We need a floor-standing six-axis robot arm for arc welding, complete with its torch. It's for fabrication shops that weld frames and brackets all day, run the robots themselves and pay for the repairs. So a worn torch cable or a runaway into the end of an axis must cost them a cheap part and no big strip-down. Spatter and grinding dust get everywhere, and the cable mustn't snag on clamps or on the work. It's a mid-priced machine, and we plan on 3,000 a year.

It has to reach 1,440 mm from the base axis to the wrist centre and carry 6 kg, with the load's centre up to 75 mm ahead of the tool flange and 50 mm off its axis. Speeds from base to flange are 230, 200, 230, 430, 430 and 630°/s. There's a table on either side, so the base turns 170° each way. I want the wire back within ±0.1 mm, and the whole arm under 150 kg. Our cabinet gives it 200 V three-phase, 1.5 kVA. It must know its position after a power cut of some weeks, and after routine service too.

It bolts to existing floor plates: four M16 on a 260 mm square, with 16 and 12 mm pins. Tools fit a 62 mm spigot, 5 mm high, with eight M4 on a 56 mm circle. The torch cable is 20 mm thick, with an end fitting up to 35 mm. The wire feeder sits on the upper arm on four M6, 44 by 36 mm apart, and needs two air lines and a signal line from the base. We're a foundry with a machine shop and sheet metal, and we buy motors and reducers. We can hob gears but not grind their teeth, and anything much over half a metre is too long for our mills and goes on the router.

---

**What the load asks of each joint**

The worst case for the shoulder is the arm stretched out level. With estimated masses of 15 kg for the lower arm, 18 for the elbow, 10 for the forearm, 3 for the wrist and 6 of payload, it holds 9.81 × (15×0.30 + 18×0.70 + 10×1.00 + 3×1.30 + 6×1.46) = 390 N·m. The elbow holds about 123 N·m in the same way. At the wrist the payload's centre lies 175 mm ahead of the bending axis and 50 mm to the side, so it asks 6 × 9.81 × 0.182 = 10.7 N·m of roll and bend, and 2.9 N·m of the flange.

**Where the torch cable runs**

The cable can loop over the forearm or run through it. At a bend radius of six diameters, an outside loop is 240 mm across, and it sweeps the clamps as the flange turns. I take it through the middle: roll joint and wrist are hollow, 50 mm clear at the narrowest, and between them the cable runs under the arched forearm. With the torch off, it is drawn out from behind without opening a joint.

This decides the wrist drives. Motors behind the elbow would need two more tubes round the cable. With 2.5 mm walls and 1 mm gaps they take the bore from 50 to 64 mm, but the roll reducer's input leaves only 55. So both wrist motors lie crosswise in the forearm, above the cable, and drive by belts along the two legs of a fork.

**Links that add up to the reach**

The shoulder stands 155 mm ahead of the base axis, the lower arm is 614 mm long, and the wrist centre lies 640 mm ahead of the elbow and 200 above it. That gives 155 + 614 + √(640² + 200²) = 1,439.5 mm.

The lower arm is a single hollow beam on the robot's right, about 111 by 73 mm in the middle. A fork would need a second bearing at both ends. The single beam puts 37 kg about 82 mm to the side of the shoulder carrier's face, or 30 N·m, on the reducers' own main bearings. When the base accelerates, up to 1,500 N·m more tilts the shoulder's, so the maker's limit has to be checked.

**Six drives**

Base and shoulder share one drive: a 5.7 N·m motor and a 120:1 cycloidal reducer, giving 5.7 × 120 × 0.8 = 547 N·m, rated at 540. The elbow's 2.6 N·m motor on the same reducer would give 250, too little for the shoulder's 390. The base holds no weight, but sharing leaves the owner one spare to stock. The elbow has 2.6 × 105 × 0.8 = 218 N·m, rated at 215.

Each carrier is held by twelve screws, by friction. For M10 on a 96 mm circle that is 12 × 38 kN × 0.15 × 0.048 m = 3,280 N·m, against a peak of 1,500.

Roll uses a 0.48 N·m motor, a 36 to 96 tooth belt and a hollow 30:1 strain-wave reducer: 0.48 × 80 × 0.68 = 26 N·m. A crossed-roller bearing of 90 by 130 mm carries the forearm. Bend uses a 0.32 N·m motor, a belt and a 50:1 strain-wave unit, rated at 16 N·m. The flange has the same motor and 39:1 in all, through a belt, a bevel pair and a spur pair round the bore: 0.32 × 39 × 0.8 = 10 N·m.

At full speed the motors turn at 4,600, 4,000, 4,025, 5,733, 5,864 and 4,095 rpm. The first three allow 5,000 and the others 6,000.

**A gear we can't grind**

The 12 and 78 tooth spur pair is 42CrMo4 tempered to 330 HB and hobbed last, on ground seats, so that no hardening distorts it. I estimate 715 MPa on the flanks at rated torque, against 800 allowed. At the brief's 2.9 N·m this falls to 715 × √0.29 = 385. The drive's peak of 22 N·m would bring 715 × √2.2 = 1,060, so the controller must hold the flange to 10 × (800/715)² = 12.5 N·m, which isn't set yet, and the pair's life under hard accelerations is to be tested. The wrist cap carries the flange bearing and swings about a dowel. A set screw moves it to set the teeth's play, and later to take up wear.

**Castings, plate and bar**

The base stands still, so it is sand-cast grey iron. Head, lower arm, elbow housing, forearm and wrist housing are A356, gravity die cast round sand cores. Pressure casting would wash such cores away, and these parts are hollow. Their outsides mostly carry 1.5° of draft, and most machined faces 3 mm of stock. The lower arm is about 775 mm long, so it goes on the router, held through tooling holes.

Panel, lids and guards are laser-cut steel. The forearm's side covers are moulded in flame-retardant ABS, because they close a 200 V motor room near the arc. Five harness clamps per robot make 15,000 a year, enough for a progressive die. Motors, reducers, bearings, belts, pulleys, bevel gears, seals, connectors and the torch's mount and neck are bought.

**Blows at the end of travel**

At full speed the base axis carries an estimated 500 J. A hard dog on the head meets a soft S355 tongue on the base, 31 mm wide at its root, which bends at about 1,700 N·m. In a runaway the motor can push on with 1,500 N·m over the 12° that the head turns while the tongue bends 28°, which adds 1,500 × 0.21 rad = 315 J. A limit switch between 170° and the stop would cut its power too late. So the tongue is made for the whole 815 J: 1,700 × 0.49 rad = 833 J. A root of 24 mm would bend at 1,020 N·m and take only 500 J. The dog meets up to 33 kN, and reaches 85 mm up its pocket in the head, which keeps the pocket's walls at about 120 MPa; 61 mm would bring 200. A356 bears about 180 only in temper T6, which the drawings must name. With the motor off the tongue bends only 17° and stops the arm harder, so both blows are to be tried before release. At shoulder and elbow a horn on the lower arm crushes soft steel rings. The shoulder's 345 J over 12 mm is 29 kN on average. Here too a runaway motor pushes on: with the horn 123 mm from the shoulder's axis, it adds at least 1,500 × 12/123 = 146 J. Against its 12 kN the ring gives way by 345/(29 − 12) = 20 mm, and the elbow's by 90/(11 − 6.4) = 20 of the 21 mm in its bore. So the elbow's ring needs a thicker wall, and the rings of both joints are to be tried under power. After a blow the owner unscrews one piece and fits another.

**Leads that turn with the joints**

The base motor stands on its axis, so the leads can't run up the middle. They lie in a U-fold in a ring trough round the pedestal, which takes up the ±170°. A 30 mm harness then loops over the shoulder, runs inside the lower arm and loops to the elbow. Cast wedges aim both loops clear of the rims. Connectors under the guard and behind the elbow's lid let a section be changed alone. Gaskets, glands and a V-ring under the head are there to keep spatter and dust out.

**Building and mending it**

The head gets its two drives on the bench, goes on the base, and is bolted from below. Lower arm, elbow, forearm and wrist follow, then wrist motors, belts and side covers, then the harness with its lid, guard and panel, and the torch last. Motor plates have slots for belt tension. Every joint has a pair of 4 mm gauge holes in line at its zero. A battery keeps the encoders' count through a power cut: 8 Ah at 1 mA last 8,000 hours. It sits on its own hatch, and is changed with the arm stopped but the cabinet on, which then feeds the encoders.

**Check against the brief**

- Reach: 1,439.5 mm, so 1,440 is met only as a rounded figure.
- Payload: met standing still on estimated masses, without the wire feeder; the feeder's weight and accelerations are to be tested.
- Speeds: met by the motors' limits, with only 2% in hand at the bend joint.
- Base travel: met; the stop comes at about 171.6°.
- Repeatability: to be tested. Play in the flange's gears alone can reach 0.03/39 + 0.02/78 = 0.001 rad, or 0.12 mm at the contact tip, 113 mm off axis. That uses ±0.06 of the ±0.1.
- Mass: met on estimate, 132 kg with the torch; to be weighed.
- Supply: the voltage fits. The motors' ratings add up to 2.7 kW, so 1.5 kVA holds only as an average and is to be tested on a welding cycle.
- Floor bolts, tool and feeder patterns, air and signal lines: met, with a 260 mm square, a 62 by 5 mm spigot, eight M4 on 56 mm, four M6 at 44 by 36 mm, two air lines and one signal line. The brief doesn't place the floor pins, so the buyer must confirm our holes.
- Torch cable: a change without a strip-down is met, and so is its size; the fitting passes 50 mm in the arm and 40 in the torch insulator. Under the forearm's arch the cable shows below the legs for about 150 mm, so snagging there is to be tested, and so is wire feed with the wrist bent 135°. There the cable bends tighter than six diameters, so its least radius has to be agreed with its maker.
- Dust and spatter, and position after a power cut or service: to be tested.
- Cheap repair after a runaway: missed at roll, bend and flange, which have no stops; to be tested at base, shoulder and elbow, with their motors driving into the tongue and the rings, the elbow's thickened.
- Price: not costed; to be done before release.

Roll, bend and flange have no hard stops, only the controller's limits. Before release each must get one that the owner can renew, and be tried against it. The flange turns 420° in all, so its stop needs a loose dog that is carried along. What each axis brings in a runaway has to be worked out, and where the pieces can stand: the elbow's wall round the roll bearing is only 10 mm thick, and the wrist has 2 mm to either leg of the fork. The model still lacks these three stops.

Some weak spots stay open, and the buyer has yet to be asked about them. The joints have no second encoder on their outputs. The unhardened spur pair will wear sooner than a ground one. The head may keep a small void under the harness hood, so a trial casting is to be cut there, and the die chilled if it shows one. The side covers and the wrist cap lie on liquid gasket, which must be renewed whenever they come off, and under the cap also when it is swung to take up wear.

design.py (build123d, millimetres) builds the pieces and their assembly, and ends with product, the parts list, where each made piece names the folder of its shop programs. Its other words: bodies: what moves as one, the first standing still; joins: how the copies of a body hold; joints: a tree, each at 0 in the pose drawn; couples: gears, screws, belts and cables; cables: drawn only; order: each copy with the way it comes from, and how far; show: about six seconds of the product at work; stands: false if it is held, hung or bolted down; mounted: what a wall, door or bench holds; part_of: the larger machine; yearly: how many are made in a year; spec: the ratings, loads, sizes and flows of such a product; drives: what moves each axis; tools: tool points with their payload; unit: two parts of one bought reducer or screw. Part 1 of 5:

FILE: design.py
"""Six-axis hollow-wrist arc welding robot: reach 1,440 mm, payload 6 kg, with its torch."""
import functools
import math
from bisect import bisect
from itertools import accumulate
from typing import NamedTuple

from build123d import *


# ---------------------------------------------------------------- axes and pose
L_X, L_Z = 155, 450  # shoulder axis: ahead of the S axis, above the floor
U_Z = 614  # shoulder to elbow
R_Z = 200  # elbow up to the roll axis
B_X = 640  # elbow to wrist centre
T_X = 100  # wrist centre to the flange's face
POSE = dict(S=26, L=-24, U=-1.5, R=-7, B=77, T=0)  # L, U and B count forward and down
RANGES = dict(S=(-170, 170), L=(-90, 155), U=(-150, 85), R=(-150, 150), B=(-90, 135), T=(-210, 210))  # U counts from the lower arm; against the floor, with L's tilt, it is -240 to 175

BASE = Rot(0, 0, -POSE["S"])
HEAD = Location()
LOWER = HEAD * Pos(L_X, 0, L_Z) * Rot(0, POSE["L"], 0)
ELBOW = LOWER * Pos(0, 0, U_Z) * Rot(0, POSE["U"], 0)
FOREARM = ELBOW * Pos(0, 0, R_Z) * Rot(POSE["R"], 0, 0)
WRIST = FOREARM * Pos(B_X, 0, 0) * Rot(0, POSE["B"], 0)
TOOL = WRIST * Pos(T_X, 0, 0) * Rot(POSE["T"], 0, 0)


# ---------------------------------------------------------------- faces, hole patterns and machined features
def top(z, x=0, y=0):
    return Plane((x, y, z), (1, 0, 0), (0, 0, 1))


def under(z, x=0, y=0):
    return Plane((x, y, z), (1, 0, 0), (0, 0, -1))


def right(y, x=0, z=0):
    return Plane((x, y, z), (1, 0, 0), (0, -1, 0))


def left(y, x=0, z=0):
    return Plane((x, y, z), (1, 0, 0), (0, 1, 0))


def front(x, y=0, z=0):
    return Plane((x, y, z), (0, 1, 0), (1, 0, 0))


def rear(x, y=0, z=0):
    return Plane((x, y, z), (0, 1, 0), (-1, 0, 0))


def polar(r, angle):
    return r * math.cos(math.radians(angle)), r * math.sin(math.radians(angle))


def outward(r, angle, z):
    return Plane((*polar(r, angle), z), (0, 0, 1), (*polar(1, angle), 0))


def moved_by(centre, spots):
    return [(centre[0] + u, centre[1] + v) for u, v in spots]


def bolt_circle(pcd, count, start=None):
    return [polar(pcd / 2, (180 / count if start is None else start) + k * 360 / count) for k in range(count)]


def corners(u, v):
    return [(u, v), (-u, v), (-u, -v), (u, -v)]


def flipped(spots):
    """The same spots, seen from the opposite face."""
    return [(u, -v) for u, v in spots]


CENTRE = [(0, 0)]
PITCH = {3: 0.5, 4: 0.7, 5: 0.8, 6: 1, 8: 1.25, 10: 1.5, 12: 1.75, 16: 1.5, 20: 1.5}  # ISO metric coarse; M16 and M20 fine, for glands and fittings
TAP_DRILL = {3: 2.5, 4: 3.3, 5: 4.2, 6: 5, 8: 6.8, 10: 8.5, 12: 10.2, 16: 14.5, 20: 18.5}
CLEAR = {3: 3.4, 4: 4.5, 5: 5.5, 6: 6.6, 8: 9, 10: 11, 16: 18}
CAP_HEAD = {3: (5.5, 2.5), 4: (7, 3), 5: (8.5, 4), 6: (10, 5), 8: (13, 6), 10: (16, 8), 16: (24, 14)}  # ISO 4762: head, key
COUNTERBORE = {4: (8, 4.5), 5: (9.5, 5.5), 8: (14, 8.5), 10: (17.5, 10.5)}  # diameter and depth
POINT, JIG_POINT = 140, 118  # carbide and steel drills
LEAD = 0.5  # lead-in chamfers
PLAY = 0.04  # off a pilot that slips into its seat
TIGHT = 0.01  # off a seat into which a bearing is pressed, K7, or on a shaft, k5
STOCK = 3  # on cast faces that are machined
DRAFT = 1.5


class Flat(NamedTuple):
    """A faced area: u and v are its limits on the floor's plane."""
    floor: Plane
    u: tuple
    v: tuple
    high: float
    name: str


class Pocket(NamedTuple):
    """A recess whose corners have the radius r: u and v are its limits on the floor's plane."""
    floor: Plane
    u: tuple
    v: tuple
    r: float
    high: float
    name: str


class Seat(NamedTuple):
    """A round recess or bore, from its floor up; one that fits has a lead-in."""
    floor: Plane
    d: float
    high: float
    name: str
    fit: bool = False
    spots: list = CENTRE
    boss: float = 0  # a spigot of this diameter is left standing


class Holes(NamedTuple):
    """kind: drill, tap, ream, or pin (reamed to its bottom in a jig); depth: of the full size; above: metal that may stand over the face."""
    face: Plane
    spots: list
    d: float
    depth: float
    name: str
    kind: str = "drill"
    through: bool = False
    above: float = 0

    @property
    def drill(self):
        return {"drill": self.d, "tap": TAP_DRILL.get(self.d), "ream": self.d - 0.2, "pin": self.d - 0.2}[self.kind]

    @property
    def drilled(self):
        return self.depth + (0 if self.through else {"drill": 0, "tap": 3 * PITCH.get(self.d, 0), "ream": 1.5, "pin": 0}[self.kind])


def zero_hole(face, wall=0):
    """One of two that stand in line across a joint at its zero, for the pins of a gauge; through a wall, if one is given."""
    return Holes(face, CENTRE, 4, wall or 5, "zero hole", "pin", bool(wall), 2)


def sunk_screws(thick, spots, screw):
    """Counterbores and holes through a plate that lies on z = 0."""
    d, deep = COUNTERBORE[screw]
    return [Seat(top(thick - deep), d, deep, "counterbores", spots=spots), Holes(top(thick - deep), spots, CLEAR[screw], thick - deep, "screws", through=True)]


def half_section(profile, plane):
    with BuildSketch(Plane(plane.origin, plane.x_dir, -plane.y_dir)) as sketch:
        with BuildLine():
            Polyline([(d / 2, z) for d, z, *_ in profile], close=True)
        make_face()
        for d, z, r in (corner for corner in profile if len(corner) == 3):
            fillet(sketch.vertices().sort_by_distance((d / 2, z, 0))[0], r)
    return sketch.sketch


def turned(profile, plane=Plane.XY, mode=Mode.ADD):
    """Revolves the corners (diameter, height, and an edge radius if any) about the plane's normal."""
    return revolve(half_section(profile, plane), Axis(plane.origin, plane.z_dir), mode=mode)


def rod(d, z0, z1, bore=0):
    return [(bore, z0), (d, z0), (d, z1), (bore, z1)]


def cutter(cut):
    """The room that one feature takes out, about its own origin."""
    if isinstance(cut, Seat):
        mouth = [(cut.d, cut.high - LEAD), (cut.d + 2 * LEAD, cut.high)] if cut.fit and not cut.boss else [(cut.d, cut.high)]
        return turned([(cut.boss, 0), (cut.d, 0), *mouth, (cut.boss, cut.high)], mode=Mode.PRIVATE)
    tip = cut.drill / 2 / math.tan(math.radians((JIG_POINT if cut.kind == "pin" else POINT) / 2))
    end = [(0, -cut.depth)] if cut.through else [(0, -cut.drilled - tip)] if cut.kind == "drill" else [(cut.drill, -cut.depth), *[(cut.drill, -cut.drilled)] * (cut.kind != "pin"), (0, -cut.drilled - tip)]
    return turned([(0, cut.above), (cut.d, cut.above), (cut.d, -cut.depth), *end], mode=Mode.PRIVATE)


def machine(cuts):
    """Takes faces, seats and holes out of the part that is being built."""
    for cut in cuts:
        if isinstance(cut, Flat):
            with Locations(cut.floor * Pos(cut.u[0], cut.v[0])):
                Box(cut.u[1] - cut.u[0], cut.v[1] - cut.v[0], cut.high, align=Align.MIN, mode=Mode.SUBTRACT)
        elif isinstance(cut, Pocket):
            extrude(oblong(*cut.u, *cut.v, cut.r, cut.floor), cut.high, mode=Mode.SUBTRACT)
        else:
            tool = cutter(cut)
            with Locations(*[cut[0] * Pos(u, v) for u, v in cut.spots]):
                add(tool, mode=Mode.SUBTRACT)


def rounded_outline(points, plane=Plane.XY):
    """A sketch through corners (u, v, and a radius if any)."""
    with BuildSketch(plane) as sketch:
        with BuildLine():
            Polyline([p[:2] for p in points], close=True)
        make_face()
        for u, v, r in (p for p in points if len(p) == 3):
            fillet(sketch.vertices().sort_by_distance((u, v, 0))[0], r)
    return sketch.sketch


def oblong(u0, u1, v0, v1, r, plane=Plane.XY):
    with BuildSketch(plane) as sketch:
        with Locations(((u0 + u1) / 2, (v0 + v1) / 2)):
            if u1 - u0 == 2 * r:
                SlotOverall(v1 - v0, 2 * r, rotation=90)
            else:
                RectangleRounded(u1 - u0, v1 - v0, r)
    return sketch.sketch


# ---------------------------------------------------------------- sculpted bodies
def section(x, y0, y1, z0, z1, n, mid, slope):
    """The outline across X at x: y0 to y1 wide at height mid, z0 to z1 high. n: 2 an ellipse, 3 full, 6 nearly square; (above, below) if they differ. Both halves lean in from mid by slope, the draft."""
    y, half, edges = (y0 + y1) / 2, (y1 - y0) / 2, []
    for high, power in zip((z1 - mid, z0 - mid), n if isinstance(n, tuple) else (n, n)):
        lean = min(slope * abs(high), 0.6 * half)
        turns = [k * math.pi / 400 for k in range(401)]
        rise = [abs(math.sin(t)) ** (2 / power) if 0 < k < 400 else 0 for k, t in enumerate(turns)]
        fine = [Vector(x, y + (half - lean * r) * math.copysign(abs(math.cos(t)) ** (2 / power), math.cos(t)), mid + high * r) for t, r in zip(turns, rise)]
        run = [0, *accumulate((b - a).length for a, b in zip(fine, fine[1:]))]
        spots = [(bisect(run, s := run[-1] * k / 12) - 1, s) for k in range(1, 12)]
        points = [fine[0], *(fine[i] + (fine[i + 1] - fine[i]) * ((s - run[i]) / (run[i + 1] - run[i])) for i, s in spots), fine[-1]]
        ways = [Vector(0, -lean, way * high).normalized() * (run[-1] / 12) for way in (1, -1)]
        edges.append(Edge.make_spline(points, ways, parameters=list(range(13)), scale=False))
    return Wire(edges)


def rounded(s, depth, how):
    """Rows that close the end s over depth: a "dome", a barrel about "y" or "z" (which narrows at its tip, for draft), or "flat" with an edge of that radius."""
    x, y0, y1, z0, z1, n, mid = s
    y, out = (y0 + y1) / 2, []
    for f in (0.12, 0.2, 0.3, 0.4, 0.5, 0.6, 0.7, 0.8, 0.87, 0.93, 0.97, 0.99, 1):
        fy, fz = {"dome": (f, f), "y": (1, f), "z": (f, 1 - (1 - f) ** 4 * 1.3), "flat": (1, 1)}[how]
        edge = abs(depth) * (1 - f) * (how == "flat")
        out.append((x + depth * (1 - math.sqrt(1 - f * f)), y + (y0 - y) * fy + edge, y + (y1 - y) * fy - edge, mid + (z0 - mid) * fz + edge, mid + (z1 - mid) * fz - edge, n, mid))
    return out


def even(rows):
    """Rows at even steps, on curves that pass through the given ones and never overshoot them: a loft through uneven sections bulges."""
    flat = [(*r[:5], *(r[5] if isinstance(r[5], tuple) else (r[5], r[5])), r[6]) for r in rows]
    steps = [math.hypot(b[0] - a[0], max(abs(v - u) for u, v in zip(a[1:5], b[1:5]))) for a, b in zip(flat, flat[1:])]
    rates = [[(v - u) / h for u, v in zip(a, b)] for a, b, h in zip(flat, flat[1:], steps)]
    slopes = [rates[0], *([2 * p * q / (p + q) if p * q > 0 else 0 for p, q in zip(a, b)] for a, b in zip(rates, rates[1:])), rates[-1]]
    out, count = [], min(max(round(sum(steps) / 15), 20), 40)
    for i in range(count):
        s, k = i * sum(steps) / (count - 1), 0
        while k < len(steps) - 1 and s > steps[k]:
            s, k = s - steps[k], k + 1
        t, h = s / steps[k], steps[k]
        r = [(1 + 2 * t) * (1 - t) ** 2 * a + t * (1 - t) ** 2 * h * p + t * t * (3 - 2 * t) * b + t * t * (t - 1) * h * q for a, b, p, q in zip(flat[k], flat[k + 1], slopes[k], slopes[k + 1])]
        out.append((*r[:5], (r[5], r[6]), r[7]))
    return out


def laid(rows, wall, start, end, past):
    rows = [(*r[:5], r[5] if len(r) > 5 else 2.5, r[6] if len(r) > 6 else (r[3] + r[4]) / 2) for r in rows]
    if wall:
        slope = lambda k, i: (rows[min(k + 1, len(rows) - 1)][i] - rows[max(k - 1, 0)][i]) / (rows[min(k + 1, len(rows) - 1)][0] - rows[max(k - 1, 0)][0])
        rows = [(r[0], *(r[i] + wall * math.hypot(1, slope(k, i)) * (1 if i % 2 else -1) for i in range(1, 5)), *r[5:]) for k, r in enumerate(rows)]
    for way, how in ((1, start), (-1, end)):
        first, rest = (rows[0], rows[1:]) if way > 0 else (rows[-1], rows[-2::-1])
        first = (first[0] + way * (wall if how else -past * bool(wall)), *first[1:])
        rows = ((rounded(first, way * max(how[0] - wall, 1), how[1]) if how else [first]) + rest)[::way]
    return even(rows)


def body(rows, wall=0.0, start=None, end=None, past=1.0, draft=DRAFT, at=Plane.XY):
    """A smooth solid along X through rows (x, y0, y1, z0, z1, n, mid). start, end: (depth, "dome", "y", "z" or "flat") closes that end.
    With wall: the room inside. at: where X, Y and Z lie."""
    rows = laid(rows, wall, start, end, past)
    near = [(rows[max(k - 1, 0)], rows[min(k + 1, len(rows) - 1)]) for k in range(len(rows))]
    steep = [min(math.hypot(1, max(abs(b[1] - a[1]), abs(b[2] - a[2])) / (b[0] - a[0])), 4) for a, b in near]
    return Solid.make_loft([at * section(*r, math.tan(math.radians(draft)) * s) for r, s in zip(rows, steep)])


def contour(points, grow, plane):
    """A smooth closed outline through clockwise points, moved outward by grow."""
    curve = Edge.make_spline([Vector(*p) for p in points], periodic=True)
    spots = [curve.position_at(k / 90) + curve.tangent_at(k / 90).rotate(Axis.Z, 90) * grow for k in range(90)]
    return plane * Wire([Edge.make_spline(spots, periodic=True, parameters=list(range(91)))])


# ---------------------------------------------------------------- bought drives: catalogue sizes
class Motor(NamedTuple):
    """AC servo: square frame, pilot, bolt circle and shaft; stator, brake and encoder end at these lengths behind the face."""
    frame: float
    pilot: float
    pcd: float
    screw: int
    flange: float
    shaft: float
    shaft_long: float
    stator: float
    brake: float
    encoder: float
    grams: tuple  # housing, stator, rotor, brake, encoder
    name: str

    @property
    def geared(self):
        """It runs in a reducer's grease, and carries an input gear instead of a pulley."""
        return self.shaft > 8


class Cycloid(NamedTuple):
    """Two-stage cycloidal reducer; heights count from the carrier's face toward the motor."""
    flange: float
    pcd: float
    screw: int
    nose: float
    pilot: float
    carrier: float
    carrier_pcd: float
    carrier_screw: int
    dowel_r: float
    flange_from: float
    flange_to: float
    motor_at: float
    ratio: int
    grams: tuple  # pin housing, seal, carrier, main bearing, disc, crankshaft, input gear
    name: str

    @property
    def dowel(self):
        return [polar(self.dowel_r, DOWEL_ANGLE)]


BIG_MOTOR = Motor(110, 95, 130, 8, 12, 19, 36, 112, 148, 178, (1500, 3000, 1700, 1300, 250), "AC servo motor 200 V 0.9 kW 5.7 N m, 5000 rpm at most, with shaft oil seal, 24 V brake and absolute encoder")
U_MOTOR = Motor(90, 80, 100, 6, 10, 16, 32, 88, 120, 146, (750, 1500, 900, 750, 200), "AC servo motor 200 V 0.55 kW 2.6 N m, 5000 rpm at most, with shaft oil seal, 24 V brake and absolute encoder")
R_MOTOR = Motor(60, 50, 70, 4, 6, 8, 30, 38, 55, 70, (220, 180, 150, 230, 70), "AC servo motor 200 V 150 W 0.48 N m, 6000 rpm at most, with 24 V brake and absolute encoder")
WRIST_MOTOR = Motor(40, 30, 46, 4, 5, 8, 17, 58, 88, 108, (100, 165, 120, 190, 35), "AC servo motor 200 V 100 W 0.32 N m, 6000 rpm at most, with 24 V brake and absolute encoder")
BIG_RV = Cycloid(180, 166, 8, 152, 140, 128, 96, 10, 31, 22, 44, 102, 120, (2850, 40, 2700, 250, 520, 150, 140), "two-stage cycloidal reducer 600 N m 120:1")
U_RV = Cycloid(133, 123, 5, 112, 108, 92, 68, 8, 24, 20, 40, 92, 105, (1300, 25, 1380, 150, 175, 85, 110), "two-stage cycloidal reducer 245 N m 105:1")
CASE_SCREWS, CARRIER_SCREWS = 12, 12  # class 12.9; at 38 and 23 kN each and a friction of 0.15 the carriers hold 3,280 and 1,400 N m
CARRIER_DOWEL, DOWEL_ANGLE = (8, 20), 60  # half of it lies in the carrier
DIAMOND_PLAY, DIAMOND_LAND, DIAMOND_FLANK = 0.02, 1.6, 30  # its other half is a diamond, which lets the hole lie 0.05 nearer to the pilot or further from it
NOSE_FROM, PILOT_LONG, CARRIER_PILOT = 6, 8, 4  # on both sizes
MOUNT_D, MOUNT_PLAY, MOUNT_FLANGE = 146, 0.15, 14  # the motor mount of S and L
MOUNT_SEAT = BIG_RV.flange_to + MOUNT_FLANGE
S_CARRIER_Z, L_CARRIER_Y, U_CARRIER_Y = 136, -82, -76
GREASE_PLUG = 10
HARNESS_D, HARNESS_HOLE, S_SLEEVE_D = 30, 40, 26
GLAND_SCREWS = [(-26, 0), (26, 0)]  # in the flange of a harness gland
CLAMP_SCREWS = [(-24, 0), (24, 0)]  # of a harness clamp
CLAMP_HIGH = 33
BLOCK_SCREWS = [(-31, 0), (31, 0)]  # of a junction block

# ---------------------------------------------------------------- end stops of L and U
# A horn of the lower arm crushes a ring of soft steel against a cast lug. The ring limits the force on both castings, and is renewed after a blow.
# At full speed and reach, with payload and rotor, L brings 345 J: 12 mm at 25 to 32 kN, with 80 MPa on the lug. U brings 90 J: 8.5 mm at 11 kN, with 55 MPa
OVERRUN, LUG_Y, HORN_GAP = 1, -72, 1


class Stop(NamedTuple):
    """The horn's radius, its angle forward of the lower arm's line, the angle between its faces, and its depth; y of the rings' seats; a ring's diameter, wall and thickness;
    how far its back lies from its middle; the widths of back and nose; its screw; how far the lug reaches in to the barrel."""
    r: float
    angle: float
    spread: float
    deep: float
    seat_y: float
    d: float
    wall: float
    thick: float
    back: float
    flats: tuple
    screw: int
    root: float

    @property
    def screw_at(self):
        return [((self.wall - self.d / 2 - self.back) / 2, 0)]


L_STOP = Stop(123, -28, 40, 24, -58, 46, 7, 15, 30, (28, 16), 5, 38)
U_STOP = Stop(96, -154, 54, 20, -60, 30, 4.5, 10, 22.5, (20, 10), 4, 29)
OUTWARD = (1, -1)  # the sense of v on the first ring's seat and on the second's


def ring_seats(stop, ends, x=0, z=0):
    """Their u points at the horn. ends: the least and the greatest turn of the lower arm against the casting."""
    return [Plane(right(stop.seat_y, x, z).location * Rot(0, 0, 90 - stop.angle - end + side * (OVERRUN + stop.spread / 2)) * Pos(stop.r, side * stop.d / 2) * Rot(0, 0, -90 * side)) for end, side in zip(ends, OUTWARD)]


def stop_lug(stop, seats):
    """Between the backs of both rings, and under them."""
    ledge, outside = stop.wall + 1 - stop.d / 2, stop.flats[0] / 2 + 3
    halves = [[(p.X, p.Z) for u, v in ((ledge, -stop.root), (ledge, outside), (-stop.back - 6, outside)) for p in [seat.from_local_coords((u, side * v))]] for seat, side in zip(seats, OUTWARD)]
    return extrude(rounded_outline(halves[0] + halves[1][::-1], right(0.5)), 0.5 - LUG_Y, dir=(0, -1, 0), taper=DRAFT, mode=Mode.PRIVATE)


def ring_pockets(stop, seats, r):
    """With room for each ring to spread."""
    half = stop.d / 2
    return [cut for seat, side in zip(seats, OUTWARD) for cut in (Pocket(seat, (-stop.back, half + r), tuple(sorted((side * (half + 5), -side * (half + 2)))), r, stop.thick + 10, "seat of a stop ring"),
                                                                  Holes(seat, stop.screw_at, stop.screw, 12, "stop ring screw", "tap"))]


def stop_horn(stop, z):
    """A curved rib, with draft from its tip to the parting of the lower arm."""
    tip, angles = right(stop.seat_y - HORN_GAP, 0, z), [90 - stop.angle + k * stop.spread / 2 for k in (-1, 0, 1)]
    with BuildSketch(tip) as plan:
        with BuildLine():
            inner = ThreePointArc([polar(stop.r - stop.deep / 2, angle) for angle in angles])
            outer = ThreePointArc([polar(stop.r + stop.deep / 2, angle) for angle in angles])
            for end in (0, 1):
                Line(inner @ end, outer @ end)
        make_face()
    return extrude(plan.sketch, ARM_PARTING - 1 + tip.origin.Y, dir=(0, -1, 0), taper=-DRAFT, mode=Mode.PRIVATE)


def carrier_dowel_hole(face, c):
    return Holes(face, c.dowel, CARRIER_DOWEL[0], CARRIER_DOWEL[1] / 2 + 1, "carrier dowel", "ream")


# ---------------------------------------------------------------- base
FOOT, FOOT_T, FLOOR_BOLTS = 300, 18, corners(130, 130)
FLOOR_SEAT = FOOT_T - 1
FOOT_PINS_16, FOOT_PIN_12 = [(132, 100), (132, -100)], [(102, 132)]  # H7 locating holes
DRUM_D, DRUM_TOP = 292, 157
BOX_BACK, BOX_HALF, BOX_TOP = -262, 106, 135
WAIST_X, WAIST_HALF = -188, 100  # the box narrows toward the drum
BOX_FLOOR, BOX_ROOF, BOX_ROOM = 15, 119, 86  # the floor is level with the trough's, so that this drains into the sump behind the panel
SUMP_X, SUMP_LONG, SUMP_Z = -225, 42, 10
RIM_NECK, RIM_NECK_HIGH = 280, 5  # carries the V-ring under the head's skirt
PEDESTAL_DECK = 18
PANEL_FACE = rear(BOX_BACK, 0, BOX_TOP / 2)
PANEL_SCREWS = [(u, v) for u in (-94, 0, 94) for v in (-59, 59)]
STOP_SEAT, STOP_SCREWS = top(BOX_TOP + 1, -234), moved_by((17, 0), corners(28, 55))  # the S stop block, on a pad of the box's roof
BASE_CLAMP = Plane((-92, 0, 50), (0, 0, 1), (-1, 0, 0))  # pad on the pedestal
DRAIN_Z, DRAIN_HOSE = 98, 8
DRAIN_FACE = Plane(left(WAIST_HALF, -168, -STOCK).location * Rot(DRAFT, 0, 0) * Pos(0, -STOCK - DRAIN_Z))  # on the box's left wall
S_ZERO = 45
DRUM = [(0, 0), (DRUM_D + 4, 0), (DRUM_D - 4, DRUM_TOP + STOCK), (0, DRUM_TOP + STOCK)]
TROUGH = [(0, 143), (150, 143, 4), (164, BOX_FLOOR, 8), (270, BOX_FLOOR, 8), (263, DRUM_TOP + 30), (0, DRUM_TOP + 30)]
PEDESTAL_ROOM = [(0, -25), (142, -25), (144, -STOCK), (132, 115, 8), (0, 115)]
BASE_CUTS = [
    Flat(under(0), (-290, 160), (-160, 160), STOCK + 1, "foot"),
    Seat(under(S_CARRIER_Z - PEDESTAL_DECK), 22, STOCK + 1, "spot faces for the carrier screws", spots=CENTRE + bolt_circle(BIG_RV.carrier_pcd, CARRIER_SCREWS)),
    Flat(top(DRUM_TOP), (-150, 150), (-150, 150), STOCK + 1, "rim"),
    Seat(top(DRUM_TOP - RIM_NECK_HIGH), RIM_NECK + 32, RIM_NECK_HIGH, "neck for the V-ring", boss=RIM_NECK),
    Seat(top(S_CARRIER_Z + CARRIER_PILOT), 160, 22, "top of the pedestal"),
    Seat(top(S_CARRIER_Z), BIG_RV.carrier, CARRIER_PILOT, "carrier seat", True),
    Seat(top(FLOOR_SEAT), 34, 3, "spot faces", spots=FLOOR_BOLTS),
    Flat(STOP_SEAT, (-40, 64), (-80, 80), STOCK + 1, "pad for the stop block"),
    Holes(top(S_CARRIER_Z), bolt_circle(BIG_RV.carrier_pcd, CARRIER_SCREWS), CLEAR[10], PEDESTAL_DECK, "carrier screws", through=True),
    Holes(top(S_CARRIER_Z), CENTRE, GREASE_PLUG, PEDESTAL_DECK, "grease drain", "tap", True),
    carrier_dowel_hole(top(S_CARRIER_Z), BIG_RV),
    Holes(STOP_SEAT, STOP_SCREWS, 10, STOP_SEAT.origin.Z - BOX_ROOF, "stop block screws", "tap", True),
    Holes(under(0), FLOOR_BOLTS, CLEAR[16], FOOT_T, "floor bolts", through=True),
    Holes(under(0), flipped(FOOT_PINS_16), 16, FOOT_T, "locating holes", "ream", True),
    Holes(under(0), flipped(FOOT_PIN_12), 12, FOOT_T, "locating hole", "ream", True),
    Flat(PANEL_FACE, (-115, 115), (-80, 80), STOCK + 3, "panel face"),
    Holes(PANEL_FACE, PANEL_SCREWS, 5, 10, "panel screws", "tap"),
]
BASE_HOLES = [
    Holes(BASE_CLAMP, CLAMP_SCREWS, 4, 9, "clamp screws", "tap"),
    Holes(rear(-78, 0, DRAIN_Z), CENTRE, DRAIN_HOSE + 2, 13, "way for the drain hose", through=True),
    Holes(DRAIN_FACE, CENTRE, 16, 12, "drain port", "tap", True),
    Holes(left(BOX_HALF + 4, SUMP_X, SUMP_Z + 3.5), CENTRE, 6, 22, "weep hole", through=True),
    zero_hole(outward(DRUM_D / 2 - 1.5, S_ZERO, DRUM_TOP - 13)),
]


@functools.cache
def base_outside():
    with BuildPart() as casting:
        extrude(oblong(-FOOT / 2 - 0.5, FOOT / 2 + 0.5, -FOOT / 2 - 0.5, FOOT / 2 + 0.5, 8, top(-STOCK)), FOOT_T + STOCK, taper=DRAFT)
        extrude(oblong(BOX_BACK - 12, WAIST_X, -BOX_HALF - 4, BOX_HALF + 4, 8, top(-STOCK)), BOX_TOP + STOCK, taper=DRAFT)
        extrude(oblong(BOX_BACK, -60, -WAIST_HALF, WAIST_HALF, 4, top(-STOCK)), BOX_TOP + STOCK, taper=DRAFT)
        extrude(oblong(-26, 60, -71, 71, 6, STOP_SEAT.offset(-2)), 2 + STOCK, taper=DRAFT)
        turned(DRUM)
    return casting.part


@functools.cache
def base_rooms():
    """The ring trough with the connector box, and the hollow pedestal; each runs out into its core print."""
    with BuildPart() as trough:
        extrude(oblong(-BOX_ROOM, BOX_ROOM, BOX_FLOOR, BOX_ROOF, 12, front(BOX_BACK - 10)), 170)
        turned(TROUGH)
        extrude(oblong(-45, 34, -10, 10, 6, BASE_CLAMP), -20, mode=Mode.SUBTRACT)
        extrude(oblong(-98, 98, SUMP_Z, BOX_ROOF, 12, front(SUMP_X)), SUMP_LONG / 2, both=True)
        loft([oblong(BOX_BACK - 45, BOX_BACK - STOCK, -half, half, 3, top(z)) for z, half in ((-STOCK, BOX_HALF + 14), (BOX_TOP + 8, BOX_HALF + 9))])
    with BuildPart() as pedestal:
        turned(PEDESTAL_ROOM)
    return trough.part, pedestal.part


def make_base():
    with BuildPart() as base:
        add(base_outside())
        add(base_rooms(), mode=Mode.SUBTRACT)
        machine(BASE_CUTS + BASE_HOLES)
    return base.part


# ---------------------------------------------------------------- turning head
SKIRT_D, SKIRT_BOTTOM, DECK_Z = 312, 160, 232
CHAMBER_HALF, CHAMBER_TOP, CHAMBER_FRONT = 158, 262, 25
GUARD_FRONT = -84
CHAMBER_BACK = [(-228, 0), (-210, 88), (-160, CHAMBER_HALF)]  # three points of its rear wall
GUARD_SCREWS = [(x, side * y) for x, y in ((-92, 55), (-96, 149), (-152, 147), (-209, 58)) for side in (1, -1)]
SHOULDER_D, SHOULDER_FACE = 196, -68
S_SEAT_Z, L_SEAT_Y = S_CARRIER_Z + MOUNT_SEAT, L_CARRIER_Y + MOUNT_SEAT
MOUNT_RING = 22  # length of the bore that holds a motor mount
DOG_Z, DOG_SCREWS, DOG_WALL, DOG_HALF, DOG_TO, DOG_PLAY = 190, [(0, -14), (0, 14)], 14, 25, 54, 0.2
DOG_FACE = front(SKIRT_D / 2 - 7, 0, DOG_Z)
DOG_BOSS = [(125, -70), (138, -70), (168, -42, 20), (169.5, 0), (168, 42, 20), (138, 70), (125, 70)]
MOUTH_RISE = 30
MOUTH_TILT = (-DRAFT, MOUTH_RISE - 90, 0)  # turns the hood's face upright
MOUTH = Plane(Pos(31, -131, 259) * Rot(*MOUTH_TILT).inverse())  # where the harness leaves the chamber
HOOD = [(-46, 226), (16, 204), (55, 230), (18, 295), (-46, 258)]
HEAD_BLOCK, BRIDGE = top(224, -141, -58), (20, 10)  # the junction block stands on a cast bridge across the chamber
LEAD_GLANDS = [(-44, 118), (-6, 132)]  # in the chamber's roof, for the leads of S and of L
L_RING_SEATS = ring_seats(L_STOP, RANGES["L"], L_X, L_Z)
HEAD_CLAMP = top(SKIRT_BOTTOM + 7, -178)  # on the chamber's floor
LIFT_FACE, LIFT_EYES = top(L_Z + 102, L_X, 11), [(-22, 0), (22, 0)]  # the pad on the shoulder takes two M12 eyebolts for transport
UPRIGHT = Plane((0, 0, 0), (0, 0, 1), (0, 1, 0))  # rows: z, x from, to, y from, to
UPRIGHT_ROWS = [(196, -70, 148, -96, 96, 2.6, 0), (232, -66, 170, -106, 110, 2.9, 0), (268, -44, 186, -102, 108, 3.3, 0), (300, -8, 198, -84, 98, 3.8, 0),
                (340, 36, 214, -64, 78, 4.4, 0), (390, 66, 232, -58, 56, 5, 0), (450, 76, 243, -54, 40, 5, 0)]
UPRIGHT_WALL, WELL_WALL, UPRIGHT_ROOM_FROM = 11, 9, 32
WELL_ROWS = [(S_SEAT_Z + MOUNT_RING, -77, 77, -77, 77, 2.4, 0), (260, -77, 77, -73, 73, 3.4, 0), (330, -74, 77, -70, 70, 4, 0), (380, -70, 62, -68, 68, 5, 0), (430, -60, 52, -60, 60, 4, 0)]
SKIRT = [(0, SKIRT_BOTTOM - 10), (SKIRT_D, SKIRT_BOTTOM - 10), (SKIRT_D, DECK_Z - 2, 12), (0, DECK_Z + 6)]
SKIRT_ROOM = [(0, 122), (270, 132), (RIM_NECK, SKIRT_BOTTOM - 8), (RIM_NECK, SKIRT_BOTTOM + 7), (292, SKIRT_BOTTOM + 12), (294, DECK_Z - 11, 8), (202, DECK_Z - 9, 6), (196, S_SEAT_Z - STOCK), (MOUNT_D - 6, S_SEAT_Z - STOCK), (MOUNT_D - 6, DECK_Z), (0, DECK_Z)]
SHOULDER = [(0, -50), (SHOULDER_D - 14, -50, 8), (SHOULDER_D - 3, -24), (SHOULDER_D + 1, 0), (SHOULDER_D - 3, -SHOULDER_FACE + STOCK), (0, -SHOULDER_FACE + STOCK)]
SHOULDER_ROOM = [(0, -90), (164, -90), (166, -50), (158, -L_SEAT_Y - MOUNT_RING, 4), (MOUNT_D - 6, -L_SEAT_Y - MOUNT_RING), (MOUNT_D - 6, -L_SEAT_Y + STOCK), (176, -L_SEAT_Y + STOCK), (177, 71), (175, 96), (0, 96)]
HEAD_CUTS = [
    Flat(under(SKIRT_BOTTOM), (-240, 170), (-170, 170), 8, "skirt"),
    Seat(under(S_SEAT_Z), 200, STOCK + 1, "S seat"),
    Seat(under(S_SEAT_Z + MOUNT_RING + 1), MOUNT_D, MOUNT_RING + 1, "S bore", True),
    Holes(under(S_SEAT_Z), bolt_circle(BIG_RV.pcd, CASE_SCREWS), 8, 16, "S reducer screws", "tap"),
    Seat(right(SHOULDER_FACE, L_X, L_Z), SHOULDER_D + 2, STOCK + 1, "shoulder rim"),
    Seat(right(L_SEAT_Y, L_X, L_Z), BIG_RV.flange + 2, L_SEAT_Y - SHOULDER_FACE, "L seat"),
    Seat(right(L_SEAT_Y + MOUNT_RING + 1, L_X, L_Z), MOUNT_D, MOUNT_RING + 1, "L bore", True),
    Holes(right(L_SEAT_Y, L_X, L_Z), bolt_circle(BIG_RV.pcd, CASE_SCREWS), 8, 16, "L reducer screws", "tap"),
    *ring_pockets(L_STOP, L_RING_SEATS, 8),
    Flat(top(CHAMBER_TOP), (-240, GUARD_FRONT), (-170, 170), 8, "guard rim"),
    Flat(LIFT_FACE, (-50, 50), (-30, 30), STOCK + 1, "lifting pad"),
    Seat(top(CHAMBER_TOP), 30, 4, "gland seats", spots=LEAD_GLANDS),
    Holes(top(CHAMBER_TOP), GUARD_SCREWS, 5, 10, "guard screws", "tap"),
    Holes(LIFT_FACE, LIFT_EYES, 12, 28, "eyebolts", "tap", True),
    Pocket(DOG_FACE, (-DOG_HALF, DOG_HALF), (-46, DOG_TO), 8, 32, "pocket for the dog"),  # its upper end lies in the foot of the upright
    Holes(DOG_FACE, DOG_SCREWS, 8, DOG_WALL, "dog screws", "tap", True),
]
MOUTH_BORE = Seat(MOUTH.offset(-48), HARNESS_HOLE, 49, "harness mouth")
FLOOR_HOLES = [  # in the chamber's floor
    Holes(HEAD_CLAMP, CLAMP_SCREWS, 4, HEAD_CLAMP.origin.Z - SKIRT_BOTTOM, "clamp screws", "tap", True),
    Holes(top(HEAD_CLAMP.origin.Z), [(x, side * y) for x, y in ((-108, 130), (-176, 92)) for side in (1, -1)], 5, HEAD_CLAMP.origin.Z - SKIRT_BOTTOM, "weep holes", through=True),
]
HEAD_HOLES = [
    Holes(top(CHAMBER_TOP), LEAD_GLANDS, 20, 7, "lead glands", "tap", True),
    Holes(MOUTH, GLAND_SCREWS, 4, 9, "harness gland screws", "tap"),
    Holes(HEAD_BLOCK, BLOCK_SCREWS, 4, BRIDGE[1], "junction block screws", "tap", True),
    zero_hole(outward(SKIRT_D / 2, S_ZERO, SKIRT_BOTTOM + 8)),
    zero_hole(front(L_X + SHOULDER_D / 2 - 1, SHOULDER_FACE + 8, L_Z), 7),
]


def chamber_plan(inset, plane, ahead=CHAMBER_FRONT, peak=6):
    """Plan of the cable chamber behind the S motor."""
    (back, _), (mid_x, mid_y), (end_x, end_y) = CHAMBER_BACK
    with BuildSketch(plane) as plan:
        with BuildLine():
            ThreePointArc((end_x, -end_y), (back, 0), (end_x, end_y))
            Polyline((end_x, end_y), (ahead + inset, end_y), *([(ahead + inset + peak, 0)] if peak else []), (ahead + inset, -end_y), (end_x, -end_y))
        make_face()
        fillet(plan.vertices().group_by(Axis.X)[0], 30)
        if inset:
            offset(amount=-inset, kind=Kind.INTERSECTION)
    return plan.sketch


def chamber_opening(plane):
    return chamber_plan(17, plane, GUARD_FRONT - 18)


def ridged(half, z0, z1, x0, x1, rise):
    """A slab along X whose top and bottom fall away from the parting at y = 0."""
    return extrude(rounded_outline([(0, z0 - rise), (half, z0), (half, z1), (0, z1 + rise), (-half, z1), (-half, z0)], front(x0)), x1 - x0, dir=(1, 0, 0), mode=Mode.PRIVATE)


@functools.cache
def head_outside():
    with BuildPart() as casting:
        extrude(chamber_plan(0, top(SKIRT_BOTTOM - 10)), 130)
        turned(SKIRT)
        with BuildPart():
            extrude(rounded_outline(DOG_BOSS, top(SKIRT_BOTTOM - 10)), 90)
            add(ridged(80, SKIRT_BOTTOM - 8, DOG_Z + 35, 100, 200, 2), mode=Mode.INTERSECT)
        add(ridged(170, SKIRT_BOTTOM - 1.5, CHAMBER_TOP + 1, -250, 200, 4), mode=Mode.INTERSECT)
        add(body(UPRIGHT_ROWS, at=UPRIGHT))
        turned(SHOULDER, right(0, L_X, L_Z))
        with BuildPart():
            extrude(rounded_outline(HOOD, right(-50)), CHAMBER_HALF - 52, taper=DRAFT)
            split(bisect_by=MOUTH, keep=Keep.BOTTOM)
        add(stop_lug(L_STOP, L_RING_SEATS))
        for long in (10, -32):
            extrude(oblong(-42, 42, 70, LIFT_FACE.origin.Z - L_Z + STOCK, 8, right(0.5, L_X, L_Z)), long, taper=DRAFT)
    return casting.part


@functools.cache
def head_rooms():
    """Skirt, cable chamber, upright and motor well as one room, and the shoulder's bore."""
    well_wall = body([(SKIRT_BOTTOM, *WELL_ROWS[0][1:]), *WELL_ROWS], -WELL_WALL, draft=0, at=UPRIGHT)
    with BuildPart() as upright:
        add(body(UPRIGHT_ROWS, UPRIGHT_WALL, draft=0, at=UPRIGHT))
        with Locations((UPRIGHT_ROOM_FROM, 0, DECK_Z - 14)):
            Box(250, 300, L_Z - 30 - DECK_Z, align=(Align.MIN, Align.CENTER, Align.MIN), mode=Mode.INTERSECT)
        add(well_wall, mode=Mode.SUBTRACT)
        turned(rod(SHOULDER_D - 6, -100, 100), right(0, L_X, L_Z), Mode.SUBTRACT)
        for seat in L_RING_SEATS:  # wall behind the stop rings
            extrude(oblong(-L_STOP.back - 8, L_STOP.d, -36, 36, 14, seat.offset(-16)), 60, mode=Mode.SUBTRACT)
    with BuildPart() as chamber:
        extrude(chamber_plan(7, top(SKIRT_BOTTOM + 7), 10), CHAMBER_TOP - SKIRT_BOTTOM - 14)
        turned(rod(200, SKIRT_BOTTOM, DECK_Z - 12), mode=Mode.SUBTRACT)
        add(well_wall, mode=Mode.SUBTRACT)
        extrude(chamber_opening(top(CHAMBER_TOP - 12)), 40)
        add(ridged(170, SKIRT_BOTTOM, CHAMBER_TOP + 20, -250, 200, 4), mode=Mode.INTERSECT)
        turned(SKIRT_ROOM)
        extrude(oblong(-85, 83, -BRIDGE[0] / 2, BRIDGE[0] / 2, 2, HEAD_BLOCK), -BRIDGE[1], mode=Mode.SUBTRACT)
        add(upright.part)
        extrude(oblong(-80, 80, -32, DOG_TO + 6, 6, DOG_FACE.offset(-DOG_WALL)), DOG_WALL + DOG_T, mode=Mode.SUBTRACT)  # wall behind and above the dog's pocket
        add(body(WELL_ROWS, end=(30, "dome"), at=UPRIGHT))
        turned(rod(HARNESS_HOLE - 4, -60, -7), MOUTH)
    with BuildPart() as shoulder:
        turned(SHOULDER_ROOM, right(0, L_X, L_Z))
    return chamber.part, shoulder.part


def make_turning_head():
    with BuildPart() as head:
        add(head_outside())
        add(head_rooms(), mode=Mode.SUBTRACT)
        machine([*HEAD_CUTS, MOUTH_BORE, *FLOOR_HOLES, *HEAD_HOLES])
    return head.part


# ---------------------------------------------------------------- lower arm
ARM = Plane((0, 0, 0), (0, 0, 1), (0, -1, 0))  # rows: along the arm, front, back, inner side, outer side
ARM_PARTING = 97
ARM_ROWS = [(*row, (3.6, 5), ARM_PARTING) for row in [
    (-95, -95, 95, 74, 116), (20, -92, 97, 74, 122), (60, -80, 106, 75, 134), (105, -48, 124, 78, 147), (155, -2, 133, 83, 157), (225, 22, 133, 87, 160),
    (400, 23, 132, 87, 160), (465, 14, 127, 86, 159), (520, -10, 106, 82, 151), (570, -46, 80, 72, 138), (600, -62, 68, 68, 130), (680, -66, 66, 68, 122)]]
TUNNEL_ROWS = [(*row, 4, 118) for row in [
    (130, -2, 116, 92, 139), (170, 20, 123, 95, 147), (225, 32, 123, 96, 151), (400, 33, 122, 96, 151), (460, 26, 118, 95, 149), (510, 10, 98, 93, 140)]]
L_HUB_FACE, U_HUB_FACE, L_WEB, U_WEB = -70, -64, -102, -93
L_SCOOP = [(-39, 210, 26), (-110, 210, 26), (-106, 104, 60), (-68, -72, 62), (72, -72, 66), (74, 50, 50), (-28, 110, 60)]
U_SCOOP = [(-34, 450, 28), (-107, 450, 28), (-102, 510, 60), (-46, 590, 40), (-46, 662, 42), (3, 662, 4), (3, 700, 8), (64, 700, 8), (64, 662, 8), (44, 644, 8), (44, 590, 30), (-26, 520, 60)]
# Each harness clamp stands on a cast wedge, which aims the loop out of its scoop, clear of the rim and of the carrier's screws
CLAMP_TILT, CLAMP_Y = 25, -122
ARM_CLAMPS = [Plane(right(CLAMP_Y, x, z).location * Rot(0, 0, -lean) * Rot(CLAMP_TILT, 0, 0)).offset(-CLAMP_HIGH / 2) for x, z, lean in ((-72, 162, 158), (-68, 488, 16))]
ARM_EARTH = right(-102, -50, 192)  # boss beside the lower clamp
ARM_PILOTS = [(-72, 126), (-88, 192), (-86, 466), (-72, 522)]  # tooling holes in the scoops' floors
L_HUB_D = 180
L_HUB = [(0, -L_HUB_FACE - STOCK), (L_HUB_D, -L_HUB_FACE - STOCK), (L_HUB_D + 2, ARM_PARTING - 4), (0, ARM_PARTING - 4)]
U_HUB = [(0, -U_HUB_FACE - STOCK), (124, -U_HUB_FACE - STOCK), (126, ARM_PARTING - 1), (0, ARM_PARTING - 1)]
SCOOP_STOCK = 2  # on the webs
ARM_FRONT = Plane((8, -ARM_PARTING, 515), (0, 1, 0), (1, 0, 0)).rotated((0, 30, 0))  # two threads below the elbow, for the user's brackets
ARM_TAB = right(-ARM_PARTING, -72, U_Z)  # behind the elbow, for the U zero hole
LOWER_ARM_CUTS = [
    Seat(left(L_HUB_FACE), 200, 26, "shoulder face"),
    Seat(left(L_CARRIER_Y + CARRIER_PILOT), BIG_RV.nose + 4, 8, "room for the L reducer"),
    Seat(left(L_CARRIER_Y), BIG_RV.carrier, CARRIER_PILOT, "L carrier seat", True),
    Seat(left(U_HUB_FACE, 0, U_Z), 140, 20, "elbow face"),
    Seat(left(U_CARRIER_Y + CARRIER_PILOT, 0, U_Z), U_RV.nose + 4, 8, "room for the U reducer"),
    Seat(left(U_CARRIER_Y, 0, U_Z), U_RV.carrier, CARRIER_PILOT, "U carrier seat", True),
    Seat(right(L_WEB), 22, 4, "spot faces for the L screws", spots=bolt_circle(BIG_RV.carrier_pcd, CARRIER_SCREWS)),
    Seat(right(U_WEB, 0, U_Z), U_RV.carrier_pcd + 18, 8, "ring face for the U screws", boss=U_RV.carrier_pcd - 18),
    Holes(right(L_WEB), bolt_circle(BIG_RV.carrier_pcd, CARRIER_SCREWS), CLEAR[10], L_CARRIER_Y - L_WEB, "L carrier screws", through=True),
    Holes(right(U_WEB, 0, U_Z), bolt_circle(U_RV.carrier_pcd, CARRIER_SCREWS), CLEAR[8], U_CARRIER_Y - U_WEB, "U carrier screws", through=True),
    Holes(left(L_CARRIER_Y), CENTRE, GREASE_PLUG, L_CARRIER_Y - L_WEB + 2, "L grease drain", "tap", True),
    Holes(left(U_CARRIER_Y, 0, U_Z), CENTRE, GREASE_PLUG, U_CARRIER_Y - U_WEB + 2, "U grease drain", "tap", True),
    carrier_dowel_hole(left(L_CARRIER_Y), BIG_RV),
    carrier_dowel_hole(left(U_CARRIER_Y, 0, U_Z), U_RV),
]
PILOT_HOLES = Holes(right(-106), ARM_PILOTS, 6.6, 32, "tooling holes", through=True)
LOWER_ARM_HOLES = [
    *[Holes(wedge, CLAMP_SCREWS, 4, 9, "clamp screws", "tap") for wedge in ARM_CLAMPS],
    Holes(ARM_EARTH, CENTRE, 4, 10, "earth screw", "tap"),
    Holes(ARM_FRONT, [(0, -17), (0, 17)], 6, 9, "user's threads", "tap", above=2),
    zero_hole(front(L_HUB_D / 2 + 0.5, L_HUB_FACE - 6)),  # on the hub's plain rim
    zero_hole(rear(ARM_TAB.origin.X, L_CARRIER_Y, U_Z)),
]


@functools.cache
def lower_arm_outside():
    with BuildPart() as casting:
        add(body(ARM_ROWS, start=(95, "z"), end=(66, "z"), at=ARM))
        turned(L_HUB, right(0))
        turned(U_HUB, right(0, 0, U_Z))
        add([stop_horn(L_STOP, 0), stop_horn(U_STOP, U_Z)])
        for long in (4, -22):
            extrude(oblong(-0.5, 20, -7, 7, 4, ARM_TAB), long, taper=DRAFT)
    return casting.part


@functools.cache
def lower_arm_rooms():
    """The harness tunnel, with the scoop at each end."""
    with BuildPart() as room:
        add(body(TUNNEL_ROWS, draft=0, at=ARM))
        for scoop, web in ((L_SCOOP, L_WEB), (U_SCOOP, U_WEB)):
            extrude(rounded_outline(scoop, right(web - SCOOP_STOCK)), 80, taper=1.2)
        for wedge in ARM_CLAMPS:
            extrude(oblong(-31, 31, -8, 8, 3, wedge), -20, mode=Mode.SUBTRACT)
        turned(rod(12, -14, 0), ARM_EARTH, Mode.SUBTRACT)
    return (room.part,)


def make_lower_arm():
    with BuildPart() as arm:
        add(lower_arm_outside())
        add(lower_arm_rooms(), mode=Mode.SUBTRACT)
        machine([PILOT_HOLES, *LOWER_ARM_CUTS, *LOWER_ARM_HOLES])
    return arm.part


# ---------------------------------------------------------------- elbow housing
ELBOW_D, ELBOW_FACE = 152, -62
U_SEAT_Y, U_MOTOR_Y = U_CARRIER_Y + U_RV.flange_to, U_CARRIER_Y + U_RV.motor_at
HOUSING_BACK, HOUSING_FRONT, HOUSING_D, SEAM_D, SEAM_X = 70, 233, 180, 149.5, 245
R_SEAT_X, R_PILOT, R_FLANGE, R_PCD, R_SCREWS = 119, 130, 155, 143, 8  # the R reducer
R_BEARING_X, R_BEARING = 219, (90, 130, 16)  # crossed-roller bearing 9016
R_FLOAT = 0.2  # round its outer ring: it takes its place from the shaft before the clamp ring holds it
RING_PCD, RING_SCREWS = 139, 8
R_MOTOR_AT = (-51, 51)  # y and z from the roll axis
REAR_SCREWS = [polar(85, a) for a in (15, 75, 195, 255, 315)]  # y and z from the roll axis
LID_Y, LID_AT, LID_SCREWS = -126, (133, 196), corners(46, 57)
FEEDER_Z, FEEDER_AT, FEEDER_SCREWS = 300, (112, 0), corners(22, 18)
FEEDER_PAD = (31, 27)  # half its length and width: on this cast pad the four threads stay blind
HARNESS_TILT = (-160, 0, 0)  # turns the pad upright
HARNESS_PAD = Plane(Pos(106, -99, 112) * Rot(*HARNESS_TILT).inverse())  # leans outward, and lies under the junction box's floor and not at its rear corner
ELBOW_BLOCK = Plane(right(-89, LID_AT[0], 212).location * Rot(0, 0, 90))  # the junction block stands on a cast rib
U_RING_SEATS = ring_seats(U_STOP, [-end for end in RANGES["U"][::-1]])
PORT_FACE = left(48, 108, 62)  # pad on the neck for the U leads, the user socket and two air outlets
PORTS = bolt_circle(38, 4, 0)
R_GLAND, R_WAY_LONG = left(71, 95.5, R_Z + 69), 134  # the R leads cross the housing in a tube and leave on the left, away from the lower arm
LEAD_SLEEVE = (12, 10)
U_FILLER = under(3 - ELBOW_D / 2, 0, -10)
NECK = Plane((0, 0, 0), (1, 0, 1), (0, 1, 0))  # rows: along the neck at 45 degrees, back, front, right, left
NECK_ROWS = [(4, -56, 71, -46, 30, 4, 0), (50, -42, 77, -48, 42, 4, 0), (90, -24, 80, -48, 45, 4, 0), (135, -16, 82, -48, 47, 4, 0), (190, -28, 84, -50, 50, 3.6, 0), (275, -36, 80, -50, 50, 3, 0)]
NECK_ROOM_ROWS = [(36, -30, 66, -38, 30, 3.4, 0), (78, -18, 70, -40, 36, 3.4, 0), (105, -12, 72, -40, 38, 3.4, 0), (135, -4, 74, -40, 39, 3.4, 0), (180, 20, 75, -38, 38, 3, 0), (230, 14, 52, -30, 30, 2.6, 0)]
JUNCTION = Plane((0, 0, 0), (0, -1, 0), (0, 0, 1))  # rows: out to the right, back, front, bottom, top
JUNCTION_ROWS = [(-40, 74, 184, 134, 296, 4), (0, 64, 202, 107, 299, 4), (50, 65, 200, 110, 297, 4.6), (85, 66, 198, 113, 292, 5), (112, 69, 195, 118, 281, 5), (-LID_Y + STOCK, 73, 193, 124, 268, 5)]
JUNCTION_ROOM_ROWS = [(56, 79, 190, 120, 286, 4), (85, 79, 189, 122, 283, 4), (106, 80, 187, 126, 273, 3.8), (121, 84, 182, 135, 257, 2.6), (150, 86, 180, 137, 255, 2.6)]
BARREL = [(0, -38), (ELBOW_D - 4, -38, 7), (ELBOW_D + 1, 0), (ELBOW_D - 2, -ELBOW_FACE + STOCK), (0, -ELBOW_FACE + STOCK)]

BARREL_ROOM = [(0, -60), (116, -60), (118, -38), (116, -U_MOTOR_Y - STOCK), (U_MOTOR.pilot - 6, -U_MOTOR_Y - STOCK), (U_MOTOR.pilot - 6, 2), (122, 2, 6), (122, 19, 6), (102, 19), (102, -U_SEAT_Y + STOCK), (128, -U_SEAT_Y + STOCK), (130, 65), (128, 88), (0, 88)]
HOUSING = [(0, HOUSING_BACK - 13), (HOUSING_D + 2, HOUSING_BACK - 8), (HOUSING_D, 172, 40), (SEAM_D, 208, 24), (SEAM_D, HOUSING_FRONT + 2), (0, HOUSING_FRONT + 6)]
HOUSING_ROOM = [(0, 34), (160, 38), (160, R_SEAT_X - STOCK), (R_PILOT - 6, R_SEAT_X - STOCK), (R_PILOT - 6, 137), (164, 137, 6), (164, 168, 20), (136, 202, 6), (120, 205), (120, 258), (0, 262)]
ELBOW_CUTS = [
    Seat(right(ELBOW_FACE), 164, ELBOW_FACE - LUG_Y + 1, "barrel rim"),
    Seat(right(U_SEAT_Y), U_RV.flange + 2, U_SEAT_Y - ELBOW_FACE, "U seat"),
    Seat(right(U_SEAT_Y + PILOT_LONG + 1), U_RV.pilot, PILOT_LONG + 1, "U pilot", True),
    Seat(right(U_MOTOR_Y + STOCK + 1), U_MOTOR.pilot, U_MOTOR_Y + STOCK + 3, "U motor pilot", True),  # in line with the reducer's
    Holes(right(U_SEAT_Y), bolt_circle(U_RV.pcd, CASE_SCREWS), 5, 12, "U reducer screws", "tap"),
    *ring_pockets(U_STOP, U_RING_SEATS, 6),
    Flat(right(LID_Y, *LID_AT), (-72, 72), (-85, 85), STOCK + 1, "lid face"),
    Holes(right(LID_Y, *LID_AT), LID_SCREWS, 4, 9, "lid screws", "tap"),
    Seat(left(U_MOTOR_Y), 124, 32, "U motor seat"),
    Seat(left(U_MOTOR_Y - LEAD), U_MOTOR.pilot + 2 * LEAD, LEAD, "lead-in for the U motor"),
    Holes(left(U_MOTOR_Y), bolt_circle(U_MOTOR.pcd, 4), 6, 12, "U motor screws", "tap"),
    Seat(PORT_FACE, 72, STOCK + 1, "port pad"),
    Holes(PORT_FACE, PORTS, 16, 14, "ports", "tap", True),
    Seat(R_GLAND, 32, STOCK + 1, "gland seat"),
    Holes(R_GLAND, CENTRE, 16, 11.5, "gland for the R leads", "tap"),
    Flat(rear(HOUSING_BACK, 0, R_Z), (-135, 100), (-105, 101), 14, "rear face"),
    Seat(rear(R_SEAT_X, 0, R_Z), R_FLANGE + 2, STOCK + 1, "R seat"),
    Seat(rear(138, 0, R_Z), R_PILOT, 138 - R_SEAT_X, "R pilot", True),
    Seat(rear(92, R_MOTOR_AT[0], R_Z + R_MOTOR_AT[1]), 44, 23, "room for the R pulley"),
    Holes(rear(R_SEAT_X, 0, R_Z), bolt_circle(R_PCD, R_SCREWS), 5, 12, "R reducer screws", "tap"),
    Holes(rear(HOUSING_BACK, 0, R_Z), flipped(REAR_SCREWS), 4, 10, "rear cover screws", "tap"),
    Flat(front(HOUSING_FRONT, 0, R_Z), (-85, 85), (-100, 85), 8, "front face"),
    Seat(front(R_BEARING_X, 0, R_Z), R_BEARING[1] + R_FLOAT, HOUSING_FRONT - R_BEARING_X, "R bearing seat", True),
    Holes(front(HOUSING_FRONT, 0, R_Z), bolt_circle(RING_PCD, RING_SCREWS), 4, 10, "clamp ring screws", "tap"),
    Seat(top(FEEDER_Z, *FEEDER_AT), 86, STOCK + 1, "feeder face"),
    Holes(top(FEEDER_Z, *FEEDER_AT), FEEDER_SCREWS, 6, 14, "feeder screws", "tap"),
    Seat(U_FILLER, 14, 4, "filler seat"),
    Holes(U_FILLER, CENTRE, 6, 16, "grease filler", "tap", True),
]
HARNESS_BORE = Seat(HARNESS_PAD.offset(-28), HARNESS_HOLE, 29, "harness hole")
ELBOW_HOLES = [
    Holes(HARNESS_PAD, GLAND_SCREWS, 4, 8.1, "harness gland screws", "tap"),
    Holes(ELBOW_BLOCK, BLOCK_SCREWS, 4, 7, "junction block screws", "tap"),
    Holes(R_GLAND, CENTRE, LEAD_SLEEVE[0] - 0.2, R_WAY_LONG, "way for the R leads", through=True),  # grips the tube
    zero_hole(rear(1 - ELBOW_D / 2, ELBOW_FACE + 8)),
    zero_hole(top(R_Z + SEAM_D / 2, HOUSING_FRONT - 8)),
]


@functools.cache
def elbow_outside():
    with BuildPart() as casting:
        turned(HOUSING, front(0, 0, R_Z))
        add(body(JUNCTION_ROWS, start=(10, "flat"), draft=0, at=JUNCTION))
        add(body(NECK_ROWS, end=(50, "dome"), at=NECK))
        turned(BARREL, right(0))
        turned([(0, -24), (72, -24), (66, 2), (0, 2)], PORT_FACE)
        turned([(0, -R_GLAND.origin.Y), (31, -R_GLAND.origin.Y), (27, STOCK), (0, STOCK)], R_GLAND)
        with BuildPart():
            extrude(oblong(-38, 38, -13, 48, 8, right(-0.5, HARNESS_PAD.origin.X, HARNESS_PAD.origin.Z)), 124, taper=DRAFT)
            split(bisect_by=HARNESS_PAD, keep=Keep.BOTTOM)
        add(stop_lug(U_STOP, U_RING_SEATS))
        for side in (1, -1):
            extrude(oblong(-FEEDER_PAD[0], FEEDER_PAD[0], -20, STOCK, 2, right(0.5, FEEDER_AT[0], FEEDER_Z)), side * (FEEDER_PAD[1] + side * 0.5), taper=DRAFT)
    return casting.part


@functools.cache
def elbow_rooms():
    """Roll housing, junction box and neck as one room, and the U reducer's grease room."""
    with BuildPart() as room:
        add(body(JUNCTION_ROOM_ROWS, draft=0, at=JUNCTION))
        turned(rod(HOUSING_D - 4, HOUSING_BACK, 143), front(0, 0, R_Z), Mode.SUBTRACT)
        extrude(oblong(-39, 39, -7, 7, 3, ELBOW_BLOCK), -22, mode=Mode.SUBTRACT)
        turned(HOUSING_ROOM, front(0, 0, R_Z))
        add(body(NECK_ROOM_ROWS, draft=0, at=NECK))
        turned(rod(ELBOW_D - 10, -60, 60), right(0), Mode.SUBTRACT)
    with BuildPart() as barrel:
        turned(BARREL_ROOM, right(0))
    return room.part, barrel.part


def make_elbow_housing():
    with BuildPart() as elbow:
        add(elbow_outside())
        add(elbow_rooms(), mode=Mode.SUBTRACT)
        machine([*ELBOW_CUTS, HARNESS_BORE, *ELBOW_HOLES])
    return elbow.part


# ---------------------------------------------------------------- forearm and its side covers
LEG_IN, LEG_OUT, COVER_OUT, COVER_WALL, NOSE_R = 63, 76, 97, 3, 54
SIDE = [(296, -17), (284, -8), (281, 20), (280, 52), (287, 70), (312, 82), (356, 89), (430, 86), (520, 72), (570, 59), (598, 53),
        *[(B_X + u, v) for u, v in (polar(NOSE_R, a) for a in range(100, -126, -25))], (588, -32), (556, -23), (513, -15), (450, -2), (400, 6), (365, 3), (335, -10), (314, -17)]
COVER_SCREWS = [(298, -10), (400, 12), (505, -7.5), *[(B_X + u, v) for u, v in (polar(49.5, a) for a in (-105, 30))], (500, 69.5), (375, 83), (287, 48)]
ARM_BORE, BULKHEAD_X, SPIGOT_D, FOREARM_FACE = 52, 265, R_BEARING[0] - PLAY, SEAM_X + 2
ROLL_SCREWS = [polar(36, side + a) for side in (0, 180) for a in (-33, 0, 33)]  # alike above and below the axis, and under the motor box's floor
LEAD_HOLE, ROLL_PIN = [(0, 37)], [(0, -36)]
B_MOTOR_X, T_MOTOR_X, WRIST_MOTOR_Z, WINDOW = 341, 408, 54, 46
PLATE_SCREWS = [(-31, 13), (-31, -13), (30, -6)]
B_SEAT_Y, B_PILOT, B_FLANGE, B_PCD, B_SCREWS = -70, 60, 80, 71, 6  # the B reducer
PIVOT_BEARING, PIVOT_Y = (55, 72, 9), 65  # 6811
PIVOT_FLOOR = PIVOT_Y - 0.3  # its outer ring floats in an H7 seat, clear of this floor: the B reducer alone holds the wrist sideways
COLLAR_ROWS = [(SEAM_X - 3, -75, 75, -75, 75, 2, 0), (262, -75, 75, -74, 75, 2.1, 0), (285, -73, 73, -54, 76, (3, 2.4), 0), (315, -71, 71, -24, 78, (4, 3), 0), (345, -68, 68, -6, 78, (4, 3), 0)]
FORK_GAP = [(BULKHEAD_X + 2, -100), (720, -100), (720, 110), (448, 110), (448, 27, 8), (BULKHEAD_X + 2, 27)]
FORK_PLAN = [(BULKHEAD_X + 2, -47, 3), (310, -47, 40), (365, -LEG_IN, 40), (730, -LEG_IN), (730, LEG_IN), (365, LEG_IN, 40), (310, 47, 40), (BULKHEAD_X + 2, 47, 3)]
MOTOR_ROOM = [(272, 32, 4), (440, 32, 4), (440, 79, 4), (340, 81, 30), (300, 70, 10), (272, 56, 4)]
LEG_TRAY = [(456, 10, 8), (578, -16, 8), (578, 44, 8), (456, 70, 8)]
ROLL_FACE = R_BEARING_X + R_BEARING[2]
ROLL_END = ROLL_FACE + 4
SPIGOT_X = ROLL_END + 0.3  # clear of the roll shaft: the screws clamp the bearing through the seal ring
